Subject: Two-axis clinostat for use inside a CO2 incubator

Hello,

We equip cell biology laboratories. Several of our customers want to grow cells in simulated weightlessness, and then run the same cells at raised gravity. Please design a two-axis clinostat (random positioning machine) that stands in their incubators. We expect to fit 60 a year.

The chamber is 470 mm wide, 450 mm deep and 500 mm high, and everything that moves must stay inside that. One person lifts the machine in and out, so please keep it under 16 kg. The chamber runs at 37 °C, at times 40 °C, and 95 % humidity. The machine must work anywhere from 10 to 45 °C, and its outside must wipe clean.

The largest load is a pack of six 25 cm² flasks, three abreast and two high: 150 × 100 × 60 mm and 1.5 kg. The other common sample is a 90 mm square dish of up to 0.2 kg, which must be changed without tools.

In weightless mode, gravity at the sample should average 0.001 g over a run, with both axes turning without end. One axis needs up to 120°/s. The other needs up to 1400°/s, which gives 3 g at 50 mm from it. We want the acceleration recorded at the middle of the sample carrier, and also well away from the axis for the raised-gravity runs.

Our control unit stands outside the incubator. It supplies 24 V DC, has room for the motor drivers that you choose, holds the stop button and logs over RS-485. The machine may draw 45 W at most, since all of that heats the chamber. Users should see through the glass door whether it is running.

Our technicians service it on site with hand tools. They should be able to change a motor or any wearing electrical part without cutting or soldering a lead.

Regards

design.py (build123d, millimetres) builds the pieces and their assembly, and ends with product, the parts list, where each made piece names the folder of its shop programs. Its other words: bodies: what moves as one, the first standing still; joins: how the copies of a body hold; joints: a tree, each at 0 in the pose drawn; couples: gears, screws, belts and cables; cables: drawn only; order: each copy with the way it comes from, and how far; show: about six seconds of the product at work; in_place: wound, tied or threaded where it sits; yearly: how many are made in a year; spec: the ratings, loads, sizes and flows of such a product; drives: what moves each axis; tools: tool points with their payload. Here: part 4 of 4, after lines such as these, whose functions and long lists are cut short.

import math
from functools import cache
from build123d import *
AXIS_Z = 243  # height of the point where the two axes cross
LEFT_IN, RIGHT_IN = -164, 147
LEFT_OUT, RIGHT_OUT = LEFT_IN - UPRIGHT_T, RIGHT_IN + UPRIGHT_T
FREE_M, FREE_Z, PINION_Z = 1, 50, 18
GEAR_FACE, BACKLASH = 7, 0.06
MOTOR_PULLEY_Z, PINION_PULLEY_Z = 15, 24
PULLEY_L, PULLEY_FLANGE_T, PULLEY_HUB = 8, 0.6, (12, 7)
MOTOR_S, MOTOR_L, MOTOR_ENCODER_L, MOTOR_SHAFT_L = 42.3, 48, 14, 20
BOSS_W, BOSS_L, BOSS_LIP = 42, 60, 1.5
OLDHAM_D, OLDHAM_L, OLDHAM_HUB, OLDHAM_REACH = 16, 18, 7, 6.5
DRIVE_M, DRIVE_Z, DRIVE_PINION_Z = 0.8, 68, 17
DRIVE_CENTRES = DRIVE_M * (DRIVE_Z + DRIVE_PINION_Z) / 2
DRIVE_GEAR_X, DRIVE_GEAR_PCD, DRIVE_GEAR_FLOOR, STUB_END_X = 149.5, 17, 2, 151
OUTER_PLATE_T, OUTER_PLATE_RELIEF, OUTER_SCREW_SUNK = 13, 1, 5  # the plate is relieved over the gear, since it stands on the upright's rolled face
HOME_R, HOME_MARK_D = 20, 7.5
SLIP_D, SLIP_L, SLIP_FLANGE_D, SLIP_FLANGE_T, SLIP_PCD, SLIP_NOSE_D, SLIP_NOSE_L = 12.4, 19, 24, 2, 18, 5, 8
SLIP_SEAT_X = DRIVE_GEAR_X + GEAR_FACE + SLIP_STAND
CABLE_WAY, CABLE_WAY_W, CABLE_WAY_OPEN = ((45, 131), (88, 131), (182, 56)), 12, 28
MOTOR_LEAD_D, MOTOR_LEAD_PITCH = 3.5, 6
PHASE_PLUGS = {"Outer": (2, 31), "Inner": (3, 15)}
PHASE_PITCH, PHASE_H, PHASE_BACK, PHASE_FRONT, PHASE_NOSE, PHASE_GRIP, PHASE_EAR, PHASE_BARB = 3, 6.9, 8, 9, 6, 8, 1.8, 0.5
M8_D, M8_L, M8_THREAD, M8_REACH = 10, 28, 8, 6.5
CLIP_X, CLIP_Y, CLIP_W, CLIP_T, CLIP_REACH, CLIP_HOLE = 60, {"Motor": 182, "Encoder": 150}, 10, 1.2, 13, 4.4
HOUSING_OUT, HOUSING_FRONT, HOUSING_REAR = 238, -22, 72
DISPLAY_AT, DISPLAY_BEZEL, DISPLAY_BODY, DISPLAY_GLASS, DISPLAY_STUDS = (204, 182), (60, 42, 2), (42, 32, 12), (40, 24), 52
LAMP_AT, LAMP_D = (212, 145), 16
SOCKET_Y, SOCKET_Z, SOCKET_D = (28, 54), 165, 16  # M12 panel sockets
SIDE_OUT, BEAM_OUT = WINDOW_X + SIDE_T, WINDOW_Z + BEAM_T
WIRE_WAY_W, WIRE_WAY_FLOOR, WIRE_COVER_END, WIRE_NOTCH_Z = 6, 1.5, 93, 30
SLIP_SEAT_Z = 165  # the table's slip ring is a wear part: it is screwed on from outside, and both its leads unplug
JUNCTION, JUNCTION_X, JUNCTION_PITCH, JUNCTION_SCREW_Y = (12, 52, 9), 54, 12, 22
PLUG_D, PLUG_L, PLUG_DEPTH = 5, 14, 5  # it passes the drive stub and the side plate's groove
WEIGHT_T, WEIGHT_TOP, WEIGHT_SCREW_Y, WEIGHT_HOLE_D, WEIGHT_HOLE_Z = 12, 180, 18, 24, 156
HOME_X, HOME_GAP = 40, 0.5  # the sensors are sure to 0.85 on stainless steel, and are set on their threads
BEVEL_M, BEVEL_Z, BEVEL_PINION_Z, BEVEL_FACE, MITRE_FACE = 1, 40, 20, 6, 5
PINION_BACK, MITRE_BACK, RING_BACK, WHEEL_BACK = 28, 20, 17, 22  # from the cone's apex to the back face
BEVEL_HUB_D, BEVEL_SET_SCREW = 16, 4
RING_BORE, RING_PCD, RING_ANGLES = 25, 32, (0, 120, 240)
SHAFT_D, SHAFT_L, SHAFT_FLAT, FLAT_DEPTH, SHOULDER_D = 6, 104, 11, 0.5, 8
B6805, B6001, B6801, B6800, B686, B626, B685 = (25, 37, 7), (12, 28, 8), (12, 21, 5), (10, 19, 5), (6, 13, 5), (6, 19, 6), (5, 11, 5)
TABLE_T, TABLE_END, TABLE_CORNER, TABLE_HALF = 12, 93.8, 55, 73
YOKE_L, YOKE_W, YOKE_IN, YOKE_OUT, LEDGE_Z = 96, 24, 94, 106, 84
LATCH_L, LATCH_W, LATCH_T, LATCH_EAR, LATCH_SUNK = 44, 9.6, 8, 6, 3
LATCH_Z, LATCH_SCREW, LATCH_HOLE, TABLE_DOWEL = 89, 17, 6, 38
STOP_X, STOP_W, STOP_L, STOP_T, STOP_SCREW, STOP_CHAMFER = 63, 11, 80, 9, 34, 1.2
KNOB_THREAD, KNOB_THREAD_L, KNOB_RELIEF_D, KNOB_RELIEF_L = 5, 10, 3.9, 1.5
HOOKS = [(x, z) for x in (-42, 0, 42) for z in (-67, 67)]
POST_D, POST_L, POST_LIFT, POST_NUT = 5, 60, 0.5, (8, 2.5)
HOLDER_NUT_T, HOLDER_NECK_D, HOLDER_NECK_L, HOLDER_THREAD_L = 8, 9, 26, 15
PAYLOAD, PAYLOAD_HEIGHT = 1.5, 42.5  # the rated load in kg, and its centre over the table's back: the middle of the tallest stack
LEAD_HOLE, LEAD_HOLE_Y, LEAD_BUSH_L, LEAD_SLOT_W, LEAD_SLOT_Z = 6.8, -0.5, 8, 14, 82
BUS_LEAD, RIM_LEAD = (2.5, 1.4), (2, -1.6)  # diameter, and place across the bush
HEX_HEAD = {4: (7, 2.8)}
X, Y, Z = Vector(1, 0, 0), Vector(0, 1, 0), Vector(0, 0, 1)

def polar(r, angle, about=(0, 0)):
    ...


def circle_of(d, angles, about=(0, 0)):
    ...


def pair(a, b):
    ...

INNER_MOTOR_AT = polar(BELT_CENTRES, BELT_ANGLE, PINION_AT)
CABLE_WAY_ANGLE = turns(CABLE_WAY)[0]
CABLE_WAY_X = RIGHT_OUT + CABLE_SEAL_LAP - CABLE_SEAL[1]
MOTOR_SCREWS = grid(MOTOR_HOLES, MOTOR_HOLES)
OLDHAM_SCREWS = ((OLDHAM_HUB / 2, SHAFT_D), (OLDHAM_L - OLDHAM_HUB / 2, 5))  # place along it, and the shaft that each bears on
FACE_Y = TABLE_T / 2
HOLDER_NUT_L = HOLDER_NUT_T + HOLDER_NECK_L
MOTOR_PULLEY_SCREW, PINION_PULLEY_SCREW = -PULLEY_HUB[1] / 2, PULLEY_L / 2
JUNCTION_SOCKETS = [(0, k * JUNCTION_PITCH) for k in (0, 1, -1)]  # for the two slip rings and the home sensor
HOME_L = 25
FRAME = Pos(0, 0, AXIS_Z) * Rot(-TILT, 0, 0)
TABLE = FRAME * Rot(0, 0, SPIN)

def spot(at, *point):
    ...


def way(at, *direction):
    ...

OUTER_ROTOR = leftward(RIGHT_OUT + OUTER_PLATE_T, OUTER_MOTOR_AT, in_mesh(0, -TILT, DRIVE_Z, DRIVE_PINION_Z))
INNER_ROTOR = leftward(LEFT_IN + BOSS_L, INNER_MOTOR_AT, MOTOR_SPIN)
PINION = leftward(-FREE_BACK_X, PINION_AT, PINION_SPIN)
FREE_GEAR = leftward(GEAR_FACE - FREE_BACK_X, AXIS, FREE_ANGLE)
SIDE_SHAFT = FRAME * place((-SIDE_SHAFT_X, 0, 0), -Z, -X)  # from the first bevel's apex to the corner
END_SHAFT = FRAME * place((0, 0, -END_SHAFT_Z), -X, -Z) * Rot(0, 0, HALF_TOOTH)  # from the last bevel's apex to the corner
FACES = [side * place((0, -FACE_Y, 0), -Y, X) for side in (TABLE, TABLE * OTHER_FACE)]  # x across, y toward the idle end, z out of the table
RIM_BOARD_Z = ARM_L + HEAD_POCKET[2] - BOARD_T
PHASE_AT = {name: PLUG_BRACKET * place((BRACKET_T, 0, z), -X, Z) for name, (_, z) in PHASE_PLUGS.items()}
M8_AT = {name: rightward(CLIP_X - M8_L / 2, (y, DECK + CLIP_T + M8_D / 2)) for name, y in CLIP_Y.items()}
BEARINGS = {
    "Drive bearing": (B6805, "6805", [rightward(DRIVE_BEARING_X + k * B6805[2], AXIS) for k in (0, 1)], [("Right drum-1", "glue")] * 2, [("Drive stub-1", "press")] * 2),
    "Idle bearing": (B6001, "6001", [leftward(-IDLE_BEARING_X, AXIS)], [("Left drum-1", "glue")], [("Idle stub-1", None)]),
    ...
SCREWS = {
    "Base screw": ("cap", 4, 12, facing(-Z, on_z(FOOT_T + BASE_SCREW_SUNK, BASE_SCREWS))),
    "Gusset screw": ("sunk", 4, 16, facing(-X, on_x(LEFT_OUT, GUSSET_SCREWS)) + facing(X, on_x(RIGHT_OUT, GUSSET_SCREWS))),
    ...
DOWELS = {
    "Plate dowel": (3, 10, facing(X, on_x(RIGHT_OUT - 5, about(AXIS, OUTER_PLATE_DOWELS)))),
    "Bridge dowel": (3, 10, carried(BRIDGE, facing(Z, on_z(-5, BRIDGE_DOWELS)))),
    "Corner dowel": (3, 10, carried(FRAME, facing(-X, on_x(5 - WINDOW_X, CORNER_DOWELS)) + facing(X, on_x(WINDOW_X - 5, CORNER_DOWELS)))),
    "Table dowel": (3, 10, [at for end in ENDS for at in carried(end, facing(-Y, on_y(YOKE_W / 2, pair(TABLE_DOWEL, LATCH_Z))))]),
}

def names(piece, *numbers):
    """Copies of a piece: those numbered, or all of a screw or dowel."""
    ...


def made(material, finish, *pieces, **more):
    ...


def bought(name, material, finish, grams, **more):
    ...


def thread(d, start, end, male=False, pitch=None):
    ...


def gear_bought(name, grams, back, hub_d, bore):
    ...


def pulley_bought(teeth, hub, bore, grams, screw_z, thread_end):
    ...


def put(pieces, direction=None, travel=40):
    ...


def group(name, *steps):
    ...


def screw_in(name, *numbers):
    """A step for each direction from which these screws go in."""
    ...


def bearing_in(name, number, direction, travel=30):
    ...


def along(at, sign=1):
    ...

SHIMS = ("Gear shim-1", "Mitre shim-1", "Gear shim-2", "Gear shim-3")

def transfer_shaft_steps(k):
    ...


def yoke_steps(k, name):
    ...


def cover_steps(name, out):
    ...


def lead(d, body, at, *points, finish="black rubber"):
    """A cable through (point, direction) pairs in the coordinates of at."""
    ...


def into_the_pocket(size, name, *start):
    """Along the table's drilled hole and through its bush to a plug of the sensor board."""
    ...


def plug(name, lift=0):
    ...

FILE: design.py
def down_the_upright(side, start, end):
    """From the housing through the cable seal, along the right upright's groove and under the rear cover to an M8 socket."""
    offset = side * MOTOR_LEAD_PITCH / 2
    level = lambda x, y: (x, y, CABLE_WAY[0][1] + offset)
    slanted = lambda x, s: (x, *polar(s, CABLE_WAY_ANGLE, polar(offset, CABLE_WAY_ANGLE + 90, CABLE_WAY[1])))
    run, length, bend = (0, *polar(1, CABLE_WAY_ANGLE)), math.dist(*CABLE_WAY[1:]), 13
    return lead(MOTOR_LEAD_D, "stand", Location(), *start, (level(CABLE_WAY_X + bend, CABLE_WAY[0][0] + 2), -X), (level(CABLE_WAY_X, CABLE_WAY[0][0] + 2 + bend), Y), (level(CABLE_WAY_X, CABLE_WAY[1][0] - 7), Y),
                (slanted(CABLE_WAY_X, 7), run), (slanted(CABLE_WAY_X, length - 9 - bend), run), (slanted(CABLE_WAY_X - bend, length - 9), -X), *end)


def phase_end(name, z):
    return spot(PHASE_AT[name], 0, 0, z)


def m8_end(name, side):
    """The straight run to the left into an M8 socket, or with side -1 out of its plug."""
    return [(spot(M8_AT[name], 0, 0, z), -X) for z in sorted((side * M8_L, side * (M8_L + 10)), reverse=True)]


def to_the_inner_motor(name, lift, *loop):
    return lead(MOTOR_LEAD_D, "stand", WORLD, *m8_end(name, -1), *loop, *(((INNER_END + x, INNER_MOTOR_AT[0], INNER_MOTOR_AT[1] + lift), -X) for x in (10, 0)))


LEFT, RIGHT, UP, DOWN, BACK = (-1, 0, 0), (1, 0, 0), (0, 0, 1), (0, 0, -1), (0, 1, 0)
FRAME_UP, FRAME_DOWN, FRAME_FRONT = along(FRAME), along(FRAME, -1), way(FRAME, 0, -1, 0)
TABLE_FRONT, TABLE_BACK = along(FACES[0]), along(FACES[1])
CENTRE = [0, 0, AXIS_Z]
MOTOR = "closed-loop stepper motor NEMA 17, 42 x 48, D shaft 5 x 20, 24 V 2 A, 0.55 N m, with 1000-line encoder, sealed for damp air"
SLIP_RING = "sealed capsule slip ring 12.4 mm, IP65, gold contacts, 6 ways, 2 A, 300 rpm, with plugs on both leads"
DISPLAY_UNIT = "sealed OLED status display 60 x 42, I2C, 3.3 V 0.1 W"
RUN_LAMP = "panel indicator lamp 16 mm, LED, 24 V DC 0.3 W, green"
HEADS = {"cap": "ISO4762", "button": "ISO7380", "sunk": "ISO10642", "hex": "ISO4017", "set": "ISO4026"}
SOCKET_THREAD = [thread(SOCKET_D, (0, 0, -15), (0, 0, 0), True, 1.5)]
WORLD = Location()
MOTOR_END = RIGHT_OUT + OUTER_PLATE_T + MOTOR_L
INNER_END = LEFT_IN + BOSS_L + MOTOR_L + MOTOR_ENCODER_L
SOCKET_END = HOUSING_OUT - 15
WIRE_X = SIDE_OUT - WIRE_WAY_FLOOR - 2.2
SLIP_END = SLIP_SEAT_Z + SLIP_FLANGE_T + SLIP_L
PLUG_ENDS = [(JUNCTION_X, y, BEAM_OUT + JUNCTION[2] - PLUG_DEPTH + PLUG_L) for _, y in JUNCTION_SOCKETS]

product = {
    "name": "Two-axis clinostat (random positioning machine), laboratory microgravity simulator",
    "yearly": 60,
    "pieces": {
        **made("aluminium 6061-T6", "anodised aluminium", "Base", "Left upright", "Right upright", "Gusset", "Left drum", "Right drum", "Outer motor plate", "Inner motor plate",
               "Left side plate", "Right side plate", "Idle beam", "Drive beam", "Bearing block", "Tower", "Balance weight", "Yoke", "Spindle clamp", "Sensor arm", "End bar", "Side stop",
               "Pinion bridge", "Holder bar", "Holder clamp", "Sensor head"),
        **made("aluminium 6061-T6", "anodised aluminium", "Table", threads=[thread(KNOB_THREAD, (*at, 0), (*at, TABLE_T)) for at in pair(STOP_X, 0)]),
        **made("aluminium 6061-T6", "polished aluminium", "Gear cover"),
        **made("stainless steel 304", "polished stainless steel", "Left skin", "Right skin", "Rear cover", "Hub cap", "Housing band", "Housing front", "Housing rear", "Housing flange",
               "Idle cover band", "Idle cover face", "Drive cover band", "Drive cover face"),
        **made("stainless steel 304", "stainless steel", "Wire cover", "Sensor lid", "Tray", "Hub ring", "Plug bracket"),
        **made("stainless steel 303", "stainless steel", "Drive stub", "Drive gear", "Idle stub", "Free gear", "Transfer shaft", "Pulley shaft", "Short spacer", "Long spacer",
               "Gear shim", "Mitre shim", "Idle spindle", "Drive spindle", "Table clamp", "Arm counterweight", "Band hook"),
        **made("stainless steel 303", "stainless steel", "Holder nut", threads=[thread(POST_D, (0, 0, HOLDER_NUT_L - HOLDER_THREAD_L), (0, 0, HOLDER_NUT_L))]),
        **made("stainless steel 303", "stainless steel", "Thumb screw", threads=[thread(KNOB_THREAD, (0, 0, -KNOB_THREAD_L), (0, 0, -KNOB_RELIEF_L), True)]),
        **made("stainless steel 420", "stainless steel", "Drive pinion", "Pinion shaft"),
        **made("PA12", "black plastic", "Slip ring coupling"),
        **made("rubber EPDM", "black rubber", "Foot"),
        **made("foam", "black rubber", "Housing gasket", "Lid gasket", "Cable seal"),  # closed-cell EPDM
        **made("foam", "#0a46b4 plastic", "Pad", "Holder pad"),  # their cut edges are sealed with a flexible skin
        **made("FR4", "green plastic", "Interface board", "Sensor board", "Rim accelerometer"),
        "Motor": bought(MOTOR, "laminated steel", "black paint", 440, threads=[thread(3, (*at, 0), (*at, -4.5)) for at in MOTOR_SCREWS]),
        "Motor shaft": bought(MOTOR, "stainless steel 303", "ground steel", 4),
        "Slip ring": bought(SLIP_RING, "PBT", "black plastic", 7),
        "Slip ring rotor": bought(SLIP_RING, "PBT", "black plastic", 2),
        "Junction block": bought("potted junction block with three sealed, keyed sockets, IP67, 6 ways, 30 V, 1 A", "PBT", "black plastic", 9),
        "Junction plug": bought("sealed, keyed miniature plug 5 x 14, IP67, 6 ways, 1 A, moulded on its lead", "PUR", "black plastic", 0.5),
        **{f"{name} phase {part}": bought(f"keyed, latching crimp {kind}, 3 mm pitch, {2 * columns} ways, 250 V, 5 A", "PA66", "black plastic", 0.6 * columns)
           for name, (columns, _) in PHASE_PLUGS.items() for part, kind in (("socket", "housing with panel ears and pins"), ("plug", "housing with female contacts"))},
        **{f"{name} lead {part}": bought(f"sealed, keyed M8 cable {part}, IP67, {rating}, moulded on its lead", "PUR", "black plastic", 5, threads=[thread(M8_THREAD, (0, 0, 0), (0, 0, reach), part == "plug", 1)])
           for name, rating in (("Motor", "4 ways, 30 V, 3 A"), ("Encoder", "8 ways, 30 V, 1.5 A")) for part, reach in (("socket", M8_REACH + 0.5), ("plug", M8_REACH))},
        "Lead clip": bought("nylon P-clip 10 mm, 10 wide, M4, black", "PA6", "black plastic", 0.85, flexible=True),
        "Home sensor": bought("inductive home sensor M5 x 0.5, IP67, NPN, 5 V, 1.5 mm", "stainless steel", "stainless steel", 4, threads=[thread(5, (0, 0, 0), (0, 0, HOME_L), True, 0.5)]),
        "Home sensor nut": {"bought": "ISO4035 M5x0.5", "finish": "stainless steel"},
        "Display": bought(DISPLAY_UNIT, "ABS", "black plastic", 22, threads=[thread(3, (*at, 0), (*at, -6), True) for at in pair(DISPLAY_STUDS / 2, 0)]),
        "Display window": bought(DISPLAY_UNIT, "acrylic", "#55504e plastic", 1),
        "Display nut": {"bought": "ISO4032 M3", "finish": "stainless steel"},
        "Run lamp": bought(RUN_LAMP, "brass", "black paint", 14, threads=[thread(LAMP_D, (0, 0, -24), (0, 0, 0), True, 1)]),
        "Run lamp lens": bought(RUN_LAMP, "PC", "#19d277 plastic", 0.5),
        "Run lamp nut": bought("panel nut M16 x 1", "brass", "nickel", 3, threads=[thread(LAMP_D, (0, 0, 0), (0, 0, 3), pitch=1)]),
        "Motor socket": bought("sealed M12 panel receptacle with M16 x 1.5 thread, 8 ways, 30 V, 2 A", "brass, nickel plated", "nickel", 21, threads=SOCKET_THREAD),
        "Signal socket": bought("sealed M12 panel receptacle with M16 x 1.5 thread, 12 ways, 30 V, 1.5 A", "brass, nickel plated", "nickel", 21, threads=SOCKET_THREAD),
        "Socket nut": bought("panel nut M16 x 1.5", "brass", "nickel", 3, threads=[thread(SOCKET_D, (0, 0, 0), (0, 0, 3), pitch=1.5)]),
        "Board spacer": bought("aluminium round spacer M3 x 5, plain, outside 6", "aluminium", "aluminium", 0.3),
        "Hub cable bush": bought("slit silicone sleeve 9 x 3, 15 long", "silicone", "black rubber", 1),
        "Arm cable bush": bought("slit silicone sleeve 6.5 x 2, 8 long", "silicone", "black rubber", 0.3),
        "Table cable bush": bought("slit silicone sealing insert 7.6 x 8, for leads of 2.5 and 2", "silicone", "black rubber", 0.3),
        "Shaft seal": bought("rotary shaft seal 28 x 40 x 7, type A, nbr", "rubber", "black rubber", 10),
        "Drum snap ring": bought("bore snap ring SB 37, stainless", "stainless spring steel", "stainless steel", 2.5, flexible=True),
        "Idle circlip": bought("bore circlip DIN 472 28 x 1.2, groove 29.4 x 1.3, stainless", "stainless spring steel", "stainless steel", 1.8, flexible=True),
        "Stub washer": bought("thick washer DIN 7349 M5, 5.3 x 15 x 2", "stainless steel A2", "stainless steel", 2.4),
        "Base dowel": bought("pull dowel ISO 8733 6 x 16, with internal thread M4", "stainless steel A2", "stainless steel", 2.6),
        "Spindle snap ring": bought("shaft snap ring SW 10, stainless", "stainless spring steel", "stainless steel", 0.3, flexible=True),
        "Motor coupling": bought("Oldham coupling 16 x 18 with set screws, bores 6 and 5, 0.7 N m", "aluminium", "aluminium", 7,
                                 threads=[thread(3, (d / 2, 0, z), (OLDHAM_D / 2, 0, z)) for z, d in OLDHAM_SCREWS]),
        "Motor pulley": pulley_bought(MOTOR_PULLEY_Z, "with hub", SHAFT_D, 5, MOTOR_PULLEY_SCREW, PULLEY_HUB[0] / 2),
        "Pinion pulley": pulley_bought(PINION_PULLEY_Z, "without hub", SHAFT_D, 8, PINION_PULLEY_SCREW, 9.5),
        "Timing belt": bought("timing belt HTD 3M, 3 mm pitch, 6 wide, endless, 513 long, 171 teeth", "rubber", "black rubber", 7, flexible=True),
        # the bevel gears are stock sizes that their supplier bores, taps and hardens, and the ring's hub is turned off
        "Bevel ring": bought("stock bevel gear module 1, 40 teeth, no hub, bore 25, 3 x M3", "stainless steel 420, hardened", "steel", 42,
                             threads=[thread(3, (*at, RING_BACK), (*at, RING_BACK - 5.8)) for at in circle_of(RING_PCD, RING_ANGLES)]),
        "Bevel wheel": gear_bought("stock bevel gear module 1, 40 teeth, bore 10", 68, WHEEL_BACK, 25, B6800[0]),
        "Bevel pinion": gear_bought("stock bevel gear module 1, 20 teeth, bore 6", 19, PINION_BACK, BEVEL_HUB_D, SHAFT_D),
        "Mitre gear": gear_bought("stock mitre gear module 1, 20 teeth, bore 6", 19, MITRE_BACK, BEVEL_HUB_D, SHAFT_D),
        **{name: {"bought": "ISO7089 M4", "material": "stainless steel A2", "finish": "stainless steel"} for name in ("Inner plate washer", "Clip washer")},
        "Holder post": {"bought": f"ROD M{POST_D}x{POST_L}", "material": "stainless steel A2", "finish": "stainless steel"},
        "Post lock nut": {"bought": f"ISO4035 M{POST_D}", "material": "stainless steel A2", "finish": "stainless steel"},
        "Dish": bought("square culture dish 90 x 90 with lid", "PS", "clear", 25, prop=True),
        "Lower rubber band": bought("rubber band 100 x 2.2", "rubber", "#dba675 plastic", 1, flexible=True),
        "Upper rubber band": bought("rubber band 100 x 2.2", "rubber", "#dba675 plastic", 1, flexible=True),
        **{f"{name} {ring}": {"bought": f"BEARING {b[1]}", "material": "stainless steel 440C", "finish": "steel"} for name, b in BEARINGS.items() for ring in ("outer", "inner")},
        **{name: {"bought": f"ISO2338 {d}x{length}", "material": "stainless steel A2", "finish": "stainless steel"} for name, (d, length, _) in DOWELS.items()},
        **{name: {"bought": f"{HEADS[head]} M{d}x{length}", "material": "stainless steel A2", "finish": "stainless steel"} for name, (head, d, length, _) in SCREWS.items()},
    },
    "bodies": {
        "stand": ["Base-1"],
        "frame": ["Left side plate-1", "Right side plate-1", "Idle beam-1", "Drive beam-1", "Wire cover-1", "Gear cover-1", "Balance weight-1", "Idle cover band-1", "Drive cover band-1",
                  "Drive stub-1", "Drive gear-1", "Hub ring-1", "Hub cable bush-1", "Idle stub-1", "Short spacer-1", "Long spacer-1", "Stub washer-1", "Slip ring rotor-1", "Slip ring coupling-1", "Slip ring-2", "Home sensor-2",
                  "Home sensor nut-2", "Idle bearing inner-1", *names("Slip ring screw", 3, 4), "Junction block-1", *names("Junction plug", 1, 2, 3),
                  *(c for p in ("Tower", "Idle cover face", "Drive cover face", "Drive bearing inner", "Free gear bearing inner") for c in names(p, 1, 2)),
                  *(c for p in ("Bearing block", "Shaft bearing outer", "Spindle bearing outer") for c in names(p, 1, 2, 3, 4)),
                  *(c for p in ("Corner dowel", "Drive gear screw", "Hub screw", "Idle stub screw", "Corner screw", "Block screw", "Gear cover screw", "Wire cover screw", "Tower screw",
                                "Weight screw", "Idle cover screw", "Drive cover screw", "Junction screw", "Stub end screw") for c in names(p))],
        "table": ["Table-1", "Idle spindle-1", "Drive spindle-1", "Bevel wheel-1", "Bevel set screw-5", "Slip ring rotor-2", "Slip ring coupling-2", "Sensor board-1", "Sensor lid-1", "Sensor arm-1", "Arm cable bush-1", "Sensor head-1", "Rim accelerometer-1",
                  "Lid gasket-1", "Table cable bush-1", "Arm counterweight-1", "Holder clamp-1", "Holder pad-1", "Pad-1", "Tray-1", "Dish-1", "Lower rubber band-1", "Upper rubber band-1", *names("Spindle snap ring", 1, 2, 3),
                  *(c for p in ("Yoke", "Spindle clamp", "Table clamp", "Side stop", "Thumb screw", "End bar", "Holder bar", "Holder post", "Post lock nut", "Holder nut") for c in names(p, 1, 2)),
                  *names("Spindle bearing inner", 1, 2, 3, 4),
                  *names("Band hook", *range(1, len(HOOKS) + 1)),
                  *(c for p in ("Table dowel", "Spindle clamp screw", "Table screw", "Arm screw", "Bar screw", "Stop screw", "Sensor screw", "Lid screw", "Hook screw", "Home flag screw",
                                "Arm counterweight screw", "Holder bar screw") for c in names(p))],
        "outer rotor": ["Motor shaft-1", "Drive pinion-1", "Drive pinion set screw-1"],
        "inner rotor": ["Motor shaft-2", "Motor coupling-1", *names("Coupling set screw"), "Pulley shaft-1", *names("Pulley bearing inner", 1, 2), "Motor pulley-1", "Pulley set screw-1"],
        "pinion": ["Pinion shaft-1", "Pinion pulley-1", "Pulley set screw-2", "Gear shim-4", "Pinion bearing inner-1", "Pinion nose bearing inner-1"],
        "free gear": ["Free gear-1", "Bevel ring-1", *names("Bevel ring screw"), *names("Free gear bearing outer", 1, 2)],
        **{f"{name} shaft": [f"Transfer shaft-{k}", f"Bevel pinion-{k}", f"Mitre gear-{k}", *SHIMS[2 * k - 2:2 * k], *(c for p in ("Shaft bearing inner", "Bevel set screw") for c in names(p, 2 * k - 1, 2 * k))]
           for k, name in ((1, "side"), (2, "end"))},
    },

    "joins": [
        *([f"{name} {ring}-{k + 1}", holder, how] for name, b in BEARINGS.items() for ring, holders in (("outer", b[3]), ("inner", b[4])) for k, (holder, how) in enumerate(holders) if how),
        *([foot, "Base-1", "glue"] for foot in names("Foot", 1, 2, 3, 4)),
        *([pin, "Base-1", "press"] for pin in names("Base dowel", 1, 2, 3, 4)),
        *([pin, "Right upright-1", "press"] for pin in names("Plate dowel")),
        *([pin, "Left drum-1", "press"] for pin in names("Bridge dowel")),
        *([pin, ("Idle beam-1", "Drive beam-1")[k // 2 % 2], "press"] for k, pin in enumerate(names("Corner dowel"))),
        *([pin, f"Yoke-{k // 2 + 1}", "press"] for k, pin in enumerate(names("Table dowel"))),
        ["Shaft seal-1", "Right drum-1", "press"],
        ["Hub cable bush-1", "Drive stub-1", "press"],
        ["Arm cable bush-1", "Table clamp-1", "press"],
        ["Table cable bush-1", "Table-1", "press"],
        *([one, "Junction block-1", "press"] for one in names("Junction plug", 1, 2, 3)),
        *([f"{name} phase socket-1", other, "snap"] for name in PHASE_PLUGS for other in ("Plug bracket-1", f"{name} phase plug-1")),
        *([f"Lead clip-{k}", f"{name} lead socket-1", "clamp"] for k, name in enumerate(CLIP_Y, 1)),
        *([half, "Right upright-1", "glue"] for half in names("Cable seal", 1, 2)),  # contact adhesive
        ["Holder pad-1", "Table-1", "glue"],  # contact adhesive
        *(["Sensor head-1", other, "glue"] for other in ("Rim accelerometer-1", "Sensor arm-1")),  # epoxy, on the bench
        ["Run lamp lens-1", "Run lamp-1", "glue"],  # potted by its maker
        *([panel, other, "weld"] for panel in ("Housing front-1", "Housing rear-1") for other in ("Housing band-1", "Housing flange-1")),  # TIG
        ["Housing band-1", "Housing flange-1", "weld"],  # TIG
        *([f"{end} cover face-{k}", f"{end} cover band-1", "weld"] for end in ("Idle", "Drive") for k in (1, 2)),  # TIG
        *([f"Slip ring coupling-{k}", f"Slip ring rotor-{k}", "glue"] for k in (1, 2)),  # epoxy, on the bench
        # the bands are for dishes up to 0.2 kg; each is stretched by 70 %, and only looped over its two hooks
        *([band, hook, "tie"] for band, hooks in (("Lower rubber band-1", (2, 5)), ("Upper rubber band-1", (1, 6))) for hook in names("Band hook", *hooks)),
    ],
    "joints": [
        {"name": "outer", "type": "hinge", "on": "stand", "moves": "frame", "at": CENTRE, "axis": RIGHT},
        {"name": "inner", "type": "hinge", "on": "frame", "moves": "table", "at": CENTRE, "axis": FRAME_UP},
        {"name": "end shaft", "type": "hinge", "on": "frame", "moves": "end shaft", "at": spot(END_SHAFT, 0, 0, 60), "axis": RIGHT},
        {"name": "side shaft", "type": "hinge", "on": "frame", "moves": "side shaft", "at": spot(SIDE_SHAFT, 0, 0, 60), "axis": FRAME_UP},
        {"name": "free gear", "type": "hinge", "on": "frame", "moves": "free gear", "at": spot(FREE_GEAR, 0, 0, 0), "axis": RIGHT},
        {"name": "pinion", "type": "hinge", "on": "stand", "moves": "pinion", "at": spot(PINION, 0, 0, 7), "axis": RIGHT},
        {"name": "inner rotor", "type": "hinge", "on": "stand", "moves": "inner rotor", "at": spot(INNER_ROTOR, 0, 0, 0), "axis": RIGHT},
        {"name": "outer rotor", "type": "hinge", "on": "stand", "moves": "outer rotor", "at": spot(OUTER_ROTOR, 0, 0, 0), "axis": RIGHT},
    ],
    "couples": [
        {"follows": "outer rotor", "drive": "outer", "ratio": -DRIVE_Z / DRIVE_PINION_Z, "between": ["Drive pinion-1", "Drive gear-1"]},
        {"follows": "end shaft", "drive": "inner", "ratio": -BEVEL_Z / BEVEL_PINION_Z, "between": ["Bevel pinion-2", "Bevel wheel-1"]},
        {"follows": "side shaft", "drive": "end shaft", "ratio": -1, "between": ["Mitre gear-1", "Mitre gear-2"]},
        {"follows": "free gear", "drive": "side shaft", "ratio": -BEVEL_PINION_Z / BEVEL_Z, "between": ["Bevel ring-1", "Bevel pinion-1"]},
        # a differential: the frame carries the free gear round, so the pinion and the inner motor also turn by this ratio times the outer axis; here they follow one joint only
        {"follows": "pinion", "drive": "free gear", "ratio": -FREE_Z / PINION_Z, "between": ["Pinion shaft-1", "Free gear-1"]},
        {"follows": "inner rotor", "drive": "pinion", "between": ["Motor pulley-1", "Pinion pulley-1"], "belt": "Timing belt-1"},
    ],
    # half the holding torque lasts: 0.275 N m x 4 at the frame, and x 4.44 less 15 % for the belt and meshes at the table
    "drives": [
        {"joint": "outer", "by": ["Motor-1", "Motor shaft-1"], "rated": 1.05, "peak": 2, "speed": 120},
        {"joint": "inner", "by": ["Motor-2", "Motor shaft-2"], "rated": 1.03, "peak": 2, "speed": 1400, "with": "outer"},
    ],
    # the worst case: the whole payload in the flask holder, on one face, with the tallest stack
    "tools": [{"on": "Holder clamp-1", "at": spot(FACES[1], 0, 0, PAYLOAD_HEIGHT), "payload_kg": PAYLOAD}],
    # The control unit stands outside the incubator, with the 120 V inlet, its fuse, the 24 V 5 A supply, both motor drivers and the stop button, which cuts the drivers' power.
    # Motor socket: two phases of 2 A for each motor, from those drivers. Its two leads plug in at the bracket; from there one runs to the outer motor, and one to the inner motor's M8 plug.
    # Signal socket: 24 V 0.2 A, RS-485 and the two encoders' A, B and Z, to the interface board.
    # Interface board: 24 V to the run lamp; 5 V 0.5 A from its converter to the encoders, the home sensors and the slip rings; 3.3 V 0.1 A to its processor and the display.
    # Slip rings: 5 V, I2C and the table's home sensor along the frame; the sensor board makes 3.3 V for its own accelerometer and the one at the rim.
    # The sensor board's two leads can't be swapped: the bus ends in a JST SH plug of 1 mm pitch, and the rim's lead in a JST SUR plug of 0.8.
    # The leads to the housing's sockets, display and lamp have loops, so that it can be lifted 100 off and unplugged; the inner motor's own two leads have loops for the left side to slide off.
    # Both slip rings and the table's home sensor plug into the sealed junction block under the idle cover. Each plug passes the bores on its lead's way, and the bushes are slit.
    # All three boards are varnished against condensation. The plugs on the boards aren't drawn
    "cables": [
        lead(3, "frame", FRAME, ((SLIP_SEAT_X - SLIP_NOSE_L, 0, 0), -X), ((112, 0, 0), -X), ((102, 0, 10), Z), ((109, 0, 19.5), (3, 0, 1)), ((WIRE_X, 0, 29.5), Z), ((WIRE_X, 0, 145), Z),
             ((105, 0, WEIGHT_HOLE_Z), -X), ((JUNCTION_X + 11, 0, WEIGHT_HOLE_Z), -X), ((JUNCTION_X, 0, WEIGHT_HOLE_Z - 11), -Z), (PLUG_ENDS[0], -Z)),
        lead(2.5, "frame", FRAME, ((0, 0, SLIP_END), Z), ((9, 0, SLIP_END + 9), X), ((26, 4, SLIP_END + 7), (3, 1, -1)), ((JUNCTION_X, JUNCTION_PITCH, 160), -Z), (PLUG_ENDS[1], -Z)),
        lead(2, "frame", FRAME, ((HOME_X, 0, YOKE_OUT + HEX_HEAD[4][1] + HOME_GAP + HOME_L), Z), ((HOME_X, 0, 146), Z), (((HOME_X + JUNCTION_X) / 2, -JUNCTION_PITCH / 2, 155), (JUNCTION_X - HOME_X, -JUNCTION_PITCH, 0)),
             ((JUNCTION_X, -JUNCTION_PITCH, 146), -Z), (PLUG_ENDS[2], -Z)),
        into_the_pocket(BUS_LEAD, "bus", ((0, 0, SLIP_SEAT_Z - SLIP_NOSE_L), -Z), ((0, 0, YOKE_IN + 3), -Z), ((BUS_LEAD[1], LEAD_HOLE_Y, LATCH_Z - 2), -Z)),
        into_the_pocket(RIM_LEAD, "rim", ((0, -FACE_Y - LATCH_T - RIM_BOARD_Z, LATCH_Z), Y), ((0, -FACE_Y - 1.5, LATCH_Z), Y), ((RIM_LEAD[1], LEAD_HOLE_Y, LEAD_SLOT_Z), -Z)),
        lead(MOTOR_LEAD_D, "stand", WORLD, ((SOCKET_END, SOCKET_Y[0], SOCKET_Z + 3), -X), ((211, 40, 169), Y), ((211, 54, 171), Y), ((211, 65.5, 182.5), Z), ((211, 54, 194), -Y), ((211, 12, 185), -Y), ((207, -1, 197), (-1, 0, 3)),
             (phase_end("Outer", PHASE_FRONT + PHASE_GRIP + 14), Y), (phase_end("Outer", PHASE_FRONT + PHASE_GRIP), Y)),
        lead(MOTOR_LEAD_D, "stand", WORLD, ((SOCKET_END, SOCKET_Y[0], SOCKET_Z - 3), -X), ((211, 28, 162), -X), ((199, 40, 162), Y), ((199, 52, 150), -Z), ((199, 40, 138), -Y), ((199, 14, 138), -Y), ((199, 2, 150), Z),
             ((198, 2, 164), Z), ((184, 2, 198), Z), (phase_end("Inner", PHASE_FRONT + PHASE_GRIP + 12), Y), (phase_end("Inner", PHASE_FRONT + PHASE_GRIP), Y)),
        lead(MOTOR_LEAD_D, "stand", WORLD, (phase_end("Outer", -PHASE_BACK), Y), (phase_end("Outer", -PHASE_BACK - 4), Y), ((204, 67, 221), (1, 0, 3)), ((207.5, 67, 232), (1, 0, 3)), ((211, DRIVE_CENTRES + MOTOR_S / 2, AXIS_Z), -Y)),
        down_the_upright(1, [(phase_end("Inner", -PHASE_BACK), Y), ((184, 64, 197.5), -Z), ((199, 64, 158), -Z), ((182, 50, 136), (-4, -1, -1))], m8_end("Motor", 1)),
        down_the_upright(-1, [(plug("inner encoder"), X), (plug("inner encoder", 12), X), ((191, 48, 144), (0, -1, -2.5))], m8_end("Encoder", 1)),
        to_the_inner_motor("Motor", 8, ((-8, 184, 34), Z), ((8, 186, 50), X), ((24, 186, 66), Z), ((8, 184, 82), -X), ((-11, 178, 69), (-2, -1, -4))),
        to_the_inner_motor("Encoder", -8, ((-7, 135, 18), -Y), ((8, 120, 22), X), ((23, 135, 30), (0, 3, 1)), ((23, 153, 36), (0, 3, 1)), ((8, 168, 39), -X)),
        lead(3, "stand", WORLD, (plug("outer encoder"), X), (plug("outer encoder", 8), X), ((196, 46, 199), X), ((MOTOR_END - 5, 44, 199), X), ((MOTOR_END + 7, DRIVE_CENTRES + 6, 211), Z),
             ((MOTOR_END + 7, DRIVE_CENTRES + 6, AXIS_Z - 18), Z)),
        lead(4, "stand", WORLD, (plug("signal"), X), (plug("signal", 9), X), ((186, 12, 144), -Y), ((186, -1, 157), Z), ((186, -1, 163), Z), ((186, 12, 176), Y), ((187, 41, 191), Y), ((188, 54, 178), -Z),
             ((201, SOCKET_Y[1], SOCKET_Z), X), ((SOCKET_END, SOCKET_Y[1], SOCKET_Z), X)),
        lead(3, "stand", WORLD, (plug("slip ring"), X), (plug("slip ring", 8), X), ((196, 22, 199), X), ((208, 18, 199), (3, -1, 0)), ((220, 6, 214), (0, -1, 3)), ((218, 2, 227), (-1, -1, 5)), ((200, 0, AXIS_Z), -X),
             ((SLIP_SEAT_X + SLIP_FLANGE_T + SLIP_L, 0, AXIS_Z), -X)),
        lead(2, "stand", WORLD, (plug("home"), X), (plug("home", 15), X), ((195, 0, 208), Z), ((DRIVE_GEAR_X + GEAR_FACE + HOME_GAP + HOME_L, 0, AXIS_Z - HOME_R), -X)),
        lead(2, "stand", WORLD, (plug("display"), X), (plug("display", 7), X), ((179, -6, 182), Z), ((179, -8, 204), Z), ((190, -14, 214), X), ((218, -14, 214), X), ((229, -8, 203), -Z), ((229, -3, 188), -Z),
             ((219, -2, 178), -X), ((204, -2, 178), -X), ((196, HOUSING_FRONT + DISPLAY_BODY[2], 178), -Y)),
        lead(2, "stand", WORLD, (plug("lamp"), X), (plug("lamp", 8), X), ((179, -6, 148), -Z), ((180, -6, 134), -Z), ((180, 2, 126), Y), ((182, 28, 126), Y), ((191, 37, 128), (4, 0, 1)), ((216, 38, 135), (4, 0, 1)),
             ((224, 30, 138), -Y), ((LAMP_AT[0], 8, LAMP_AT[1]), -Y), ((LAMP_AT[0], HOUSING_FRONT + 24, LAMP_AT[1]), -Y)),
    ],
    "order": group(
        "all",
        group("housing", put("Housing band-1"), put("Housing front-1", (0, -1, 0), 20), put("Housing rear-1", BACK, 20), put("Housing flange-1", LEFT, 20),
              put(["Display-1", "Display window-1"], (0, -1, 0), 25),
              put(names("Display nut", 1, 2), BACK, 15), put(["Run lamp-1", "Run lamp lens-1"], (0, -1, 0), 35), put("Run lamp nut-1", BACK, 30),
              put(["Motor socket-1", "Signal socket-1"], RIGHT, 25), put(names("Socket nut", 1, 2), LEFT, 25)),
        group("right hub", put("Right drum-1"), bearing_in("Drive bearing", 1, RIGHT), bearing_in("Drive bearing", 2, RIGHT), put("Drum snap ring-1", RIGHT, 15), put("Shaft seal-1", LEFT, 15)),
        group("outer motor", put(["Motor-1", "Motor shaft-1"]), put("Drive pinion-1", LEFT, 25), screw_in("Drive pinion set screw"), put("Outer motor plate-1", LEFT, 30), screw_in("Outer motor screw"),
              put("Home sensor-1", RIGHT, 70), put("Home sensor nut-1", RIGHT, 60), put("Plug bracket-1", RIGHT, 70), screw_in("Bracket screw"), put("Outer phase socket-1", BACK, 25)),
        # each slip ring's lead is fed through its shaft; its flange seats only when the dog has dropped into the slot, and is then screwed on
        group("frame slip ring", put(["Slip ring-1", "Slip ring rotor-1"]), put("Slip ring coupling-1", LEFT, 15)),
        group("right side", put("Right upright-1"), put("@right hub", LEFT, 20), screw_in("Right drum screw"), put("Drive stub-1", LEFT), put("Drive gear-1", RIGHT, 20), screw_in("Drive gear screw"),
              put(names("Plate dowel"), RIGHT, 20), put("@outer motor", RIGHT, 20), screw_in("Outer plate screw"), put("@frame slip ring", RIGHT, 80), screw_in("Slip ring screw", 1, 2),
              put(names("Board spacer", 1, 2, 3, 4), RIGHT, 20), put("Interface board-1", RIGHT, 80), screw_in("Board screw")),
        group("pinion", put("Pinion shaft-1"), bearing_in("Pinion nose bearing", 1, RIGHT)),
        group("left hub", put("Left drum-1"), bearing_in("Idle bearing", 1, LEFT), put("Idle circlip-1", LEFT, 15),
              put(names("Bridge dowel"), RIGHT, 25), bearing_in("Pinion bearing", 1, LEFT), put("@pinion", RIGHT), put("Pinion bridge-1", RIGHT, 25), screw_in("Bridge screw"),
              put("Gear shim-4", LEFT, 20), put("Pinion pulley-1", LEFT, 20), screw_in("Pulley set screw", 2)),
        group("pulley shaft", put("Pulley shaft-1"), bearing_in("Pulley bearing", 1, LEFT), bearing_in("Pulley bearing", 2, RIGHT), put("Motor pulley-1", LEFT, 25), screw_in("Pulley set screw", 1),
              put("Motor coupling-1", RIGHT, 20), screw_in("Coupling set screw", 1)),
        group("inner motor", put("Inner motor plate-1"), put("@pulley shaft", LEFT, 60), put(["Motor-2", "Motor shaft-2"], RIGHT, 30), screw_in("Inner motor screw"), screw_in("Coupling set screw", 2)),
        # the belt is looped over both pulleys before the motor plate is drawn back and screwed on
        group("left side", put("Left upright-1"), put("@left hub", RIGHT, 20), screw_in("Left drum screw"), put("@inner motor", RIGHT, 20),
              {"put": ["Timing belt-1"], "in_place": "wound"}, put(names("Inner plate washer", 1, 2, 3), RIGHT, 20), screw_in("Inner plate screw")),
        transfer_shaft_steps(1),
        transfer_shaft_steps(2),
        group("free gear", put("Free gear-1"), put("Bevel ring-1", RIGHT, 20), screw_in("Bevel ring screw"), bearing_in("Free gear bearing", 1, LEFT), put("Long spacer-1", LEFT, 25), bearing_in("Free gear bearing", 2, LEFT)),
        group("idle beam", put("Idle beam-1"), bearing_in("Spindle bearing", 1, FRAME_DOWN), bearing_in("Spindle bearing", 2, FRAME_DOWN), put(names("Corner dowel", 1, 2), LEFT, 15), put(names("Corner dowel", 5, 6), RIGHT, 15),
              put("Home sensor-2", FRAME_UP), put("Home sensor nut-2", FRAME_UP, 20), put("Junction block-1", FRAME_UP, 20), screw_in("Junction screw"), put("Balance weight-1", FRAME_UP, 20), screw_in("Weight screw")),
        group("drive beam", put("Drive beam-1"), bearing_in("Spindle bearing", 3, FRAME_UP), bearing_in("Spindle bearing", 4, FRAME_UP), put(names("Corner dowel", 3, 4), LEFT, 15), put(names("Corner dowel", 7, 8), RIGHT, 15)),
        group("table slip ring", put(["Slip ring-2", "Slip ring rotor-2"]), put("Slip ring coupling-2", FRAME_DOWN, 15)),
        group("frame", put("Left side plate-1"), put("@idle beam", RIGHT, 20), put("@drive beam", RIGHT, 20), put("Right side plate-1", RIGHT, 20), screw_in("Corner screw"),
              put("@side shaft", LEFT, 30), screw_in("Block screw", 1, 2, 3, 4), put("@end shaft", FRAME_DOWN, 30), screw_in("Block screw", 5, 6, 7, 8),
              yoke_steps(1, "idle"), yoke_steps(2, "drive"), put("Bevel wheel-1", FRAME_DOWN, 30), screw_in("Bevel set screw", 5), put("Spindle snap ring-3", FRAME_DOWN, 15),
              put("Tower-1", FRAME_UP, 70), put("Tower-2", FRAME_DOWN, 50), screw_in("Tower screw"), put("@table slip ring", FRAME_UP, 50), screw_in("Slip ring screw", 3, 4), put(names("Junction plug", 2, 3), FRAME_UP, 15),
              put("Idle stub-1", RIGHT, 70), screw_in("Idle stub screw"), put("Gear cover-1", LEFT, 70), screw_in("Gear cover screw"), put("@free gear", LEFT, 50), put("Short spacer-1", LEFT),
              cover_steps("drive", FRAME_DOWN)),
        group("table", put("Table-1"), put("Sensor board-1", TABLE_BACK, 20), screw_in("Sensor screw"),
              put(names("End bar", 1, 2), TABLE_FRONT, 20), screw_in("Bar screw"), put("Side stop-2", TABLE_BACK, 20), screw_in("Stop screw", 3, 4), put("Thumb screw-2", TABLE_BACK, 20)),
        # the rim's board is bonded into the head with its lead soldered on; its plug is dropped through arm and clamp, and the head bonded on; then the slit bush goes round its lead
        group("head", put("Sensor head-1"), put("Rim accelerometer-1", TABLE_BACK, 20)),
        group("arm", put("Sensor arm-1"), put("Table clamp-1", TABLE_BACK, 20), screw_in("Arm screw"), put("@head", TABLE_FRONT, 20), put("Arm cable bush-1", TABLE_BACK, 15)),
        group("tray", put("Tray-1"), put(names("Band hook", *range(1, len(HOOKS) + 1)), TABLE_FRONT, 20), screw_in("Hook screw")),
        put("Base-1"), put(names("Gusset", 1, 2, 3, 4), UP, 20), screw_in("Base screw", 9, 10, 11, 12), put("@right side", RIGHT, 60), put(names("Base dowel", 3, 4), DOWN, 25), screw_in("Base screw", 5, 6, 7, 8),
        put("@frame", LEFT, 20), put("Hub ring-1", LEFT, 20), screw_in("Hub screw"),
        # the lead that hangs from the drive stub is laid up the side plate and plugged in; only then is its way covered
        put("Junction plug-1", FRAME_UP, 15), put("Hub cable bush-1", LEFT, 25), put("Wire cover-1", LEFT, 20), screw_in("Wire cover screw"), cover_steps("idle", FRAME_UP),
        put("@left side", LEFT, 170), put(names("Base dowel", 1, 2), DOWN, 25), screw_in("Base screw", 1, 2, 3, 4), screw_in("Gusset screw"),
        put("Stub washer-1", LEFT, 15), screw_in("Stub end screw"), put("Left skin-1", LEFT, 20), screw_in("Left skin screw"), put("Hub cap-1", LEFT, 20), screw_in("Cap screw"),
        # the inner motor's two extension leads are laid in the upright's groove, with their M8 sockets passed through its slot
        put("Cable seal-1", RIGHT, 20), put("Inner phase socket-1", BACK, 25), put("Cable seal-2", RIGHT, 20),
        *(step for k, name in enumerate(CLIP_Y, 1) for step in (group(f"clip {k}", put(f"{name} lead socket-1"), put(f"Lead clip-{k}", LEFT, 25)), put(f"@clip {k}", UP, 20))),
        put(names("Clip washer", 1, 2), UP, 15), screw_in("Clip screw"), put(["Motor lead plug-1", "Encoder lead plug-1"], LEFT, 15),
        put("Right skin-1", RIGHT, 90), screw_in("Right skin screw"), put("Housing gasket-1", RIGHT, 90),
        # the housing is held 100 off the upright while its five leads are plugged in
        put(["Outer phase plug-1", "Inner phase plug-1"], (0, -1, 0), 12), put("@housing", RIGHT, 90), screw_in("Housing screw"),
        {"put": ["Rear cover-1"], "path": [[0, 0, 85], [0, 130, 0]]}, screw_in("Rear cover screw"), put(names("Foot", 1, 2, 3, 4), DOWN, 10),
        put("@table", TABLE_FRONT, 120), put(["@arm", "Table clamp-2"], TABLE_FRONT, 60), screw_in("Table screw"),
        # both sensor leads are fed into the pocket as table and arm go on, and are plugged in before it is closed
        {"put": ["Table cable bush-1"], "path": [way(TABLE, 0, 0, -12), way(TABLE, 0, 20, 0)]}, put("Lid gasket-1", TABLE_BACK, 20),
        put("Sensor lid-1", TABLE_BACK, 20), screw_in("Lid screw"), put(names("Holder bar", 1, 2), TABLE_BACK, 20), screw_in("Holder bar screw"),
        put(names("Holder post", 1, 2), TABLE_BACK, 15), put(names("Post lock nut", 1, 2), TABLE_BACK, 60), put("Arm counterweight-1", TABLE_BACK, 20), screw_in("Arm counterweight screw"),
        put("Holder pad-1", TABLE_BACK, 60), put("Holder clamp-1", TABLE_BACK, 60), put(names("Holder nut", 1, 2), TABLE_BACK, 55),
        put("Pad-1", TABLE_FRONT, 60), put("@tray", TABLE_FRONT, 60),
        put("Side stop-1", TABLE_FRONT, 60), screw_in("Stop screw", 1, 2), put("Thumb screw-1", TABLE_FRONT, 60), put("Dish-1", TABLE_FRONT, 60),
        {"put": ["Lower rubber band-1"], "in_place": "wound"}, {"put": ["Upper rubber band-1"], "in_place": "wound"},  # stretched from hook to hook
    )["steps"],
    "show": [
        {"move": {"outer": 180, "inner": 270}, "seconds": 2.5, "steady": True},
        {"move": {"outer": 360, "inner": 90}, "seconds": 2, "steady": True},
        {"move": {"inner": 720}, "seconds": 1.5},
    ],
    "spec": {"size": [425, None, None], "grams": 14800, "volts": 24, "watts": 45, "ambient": 40, "celsius": [10, 45],
             "loads": [{"on": "Holder clamp-1", "newtons": 60, "way": TABLE_BACK}]},  # the payload upside down, at 3 g
}
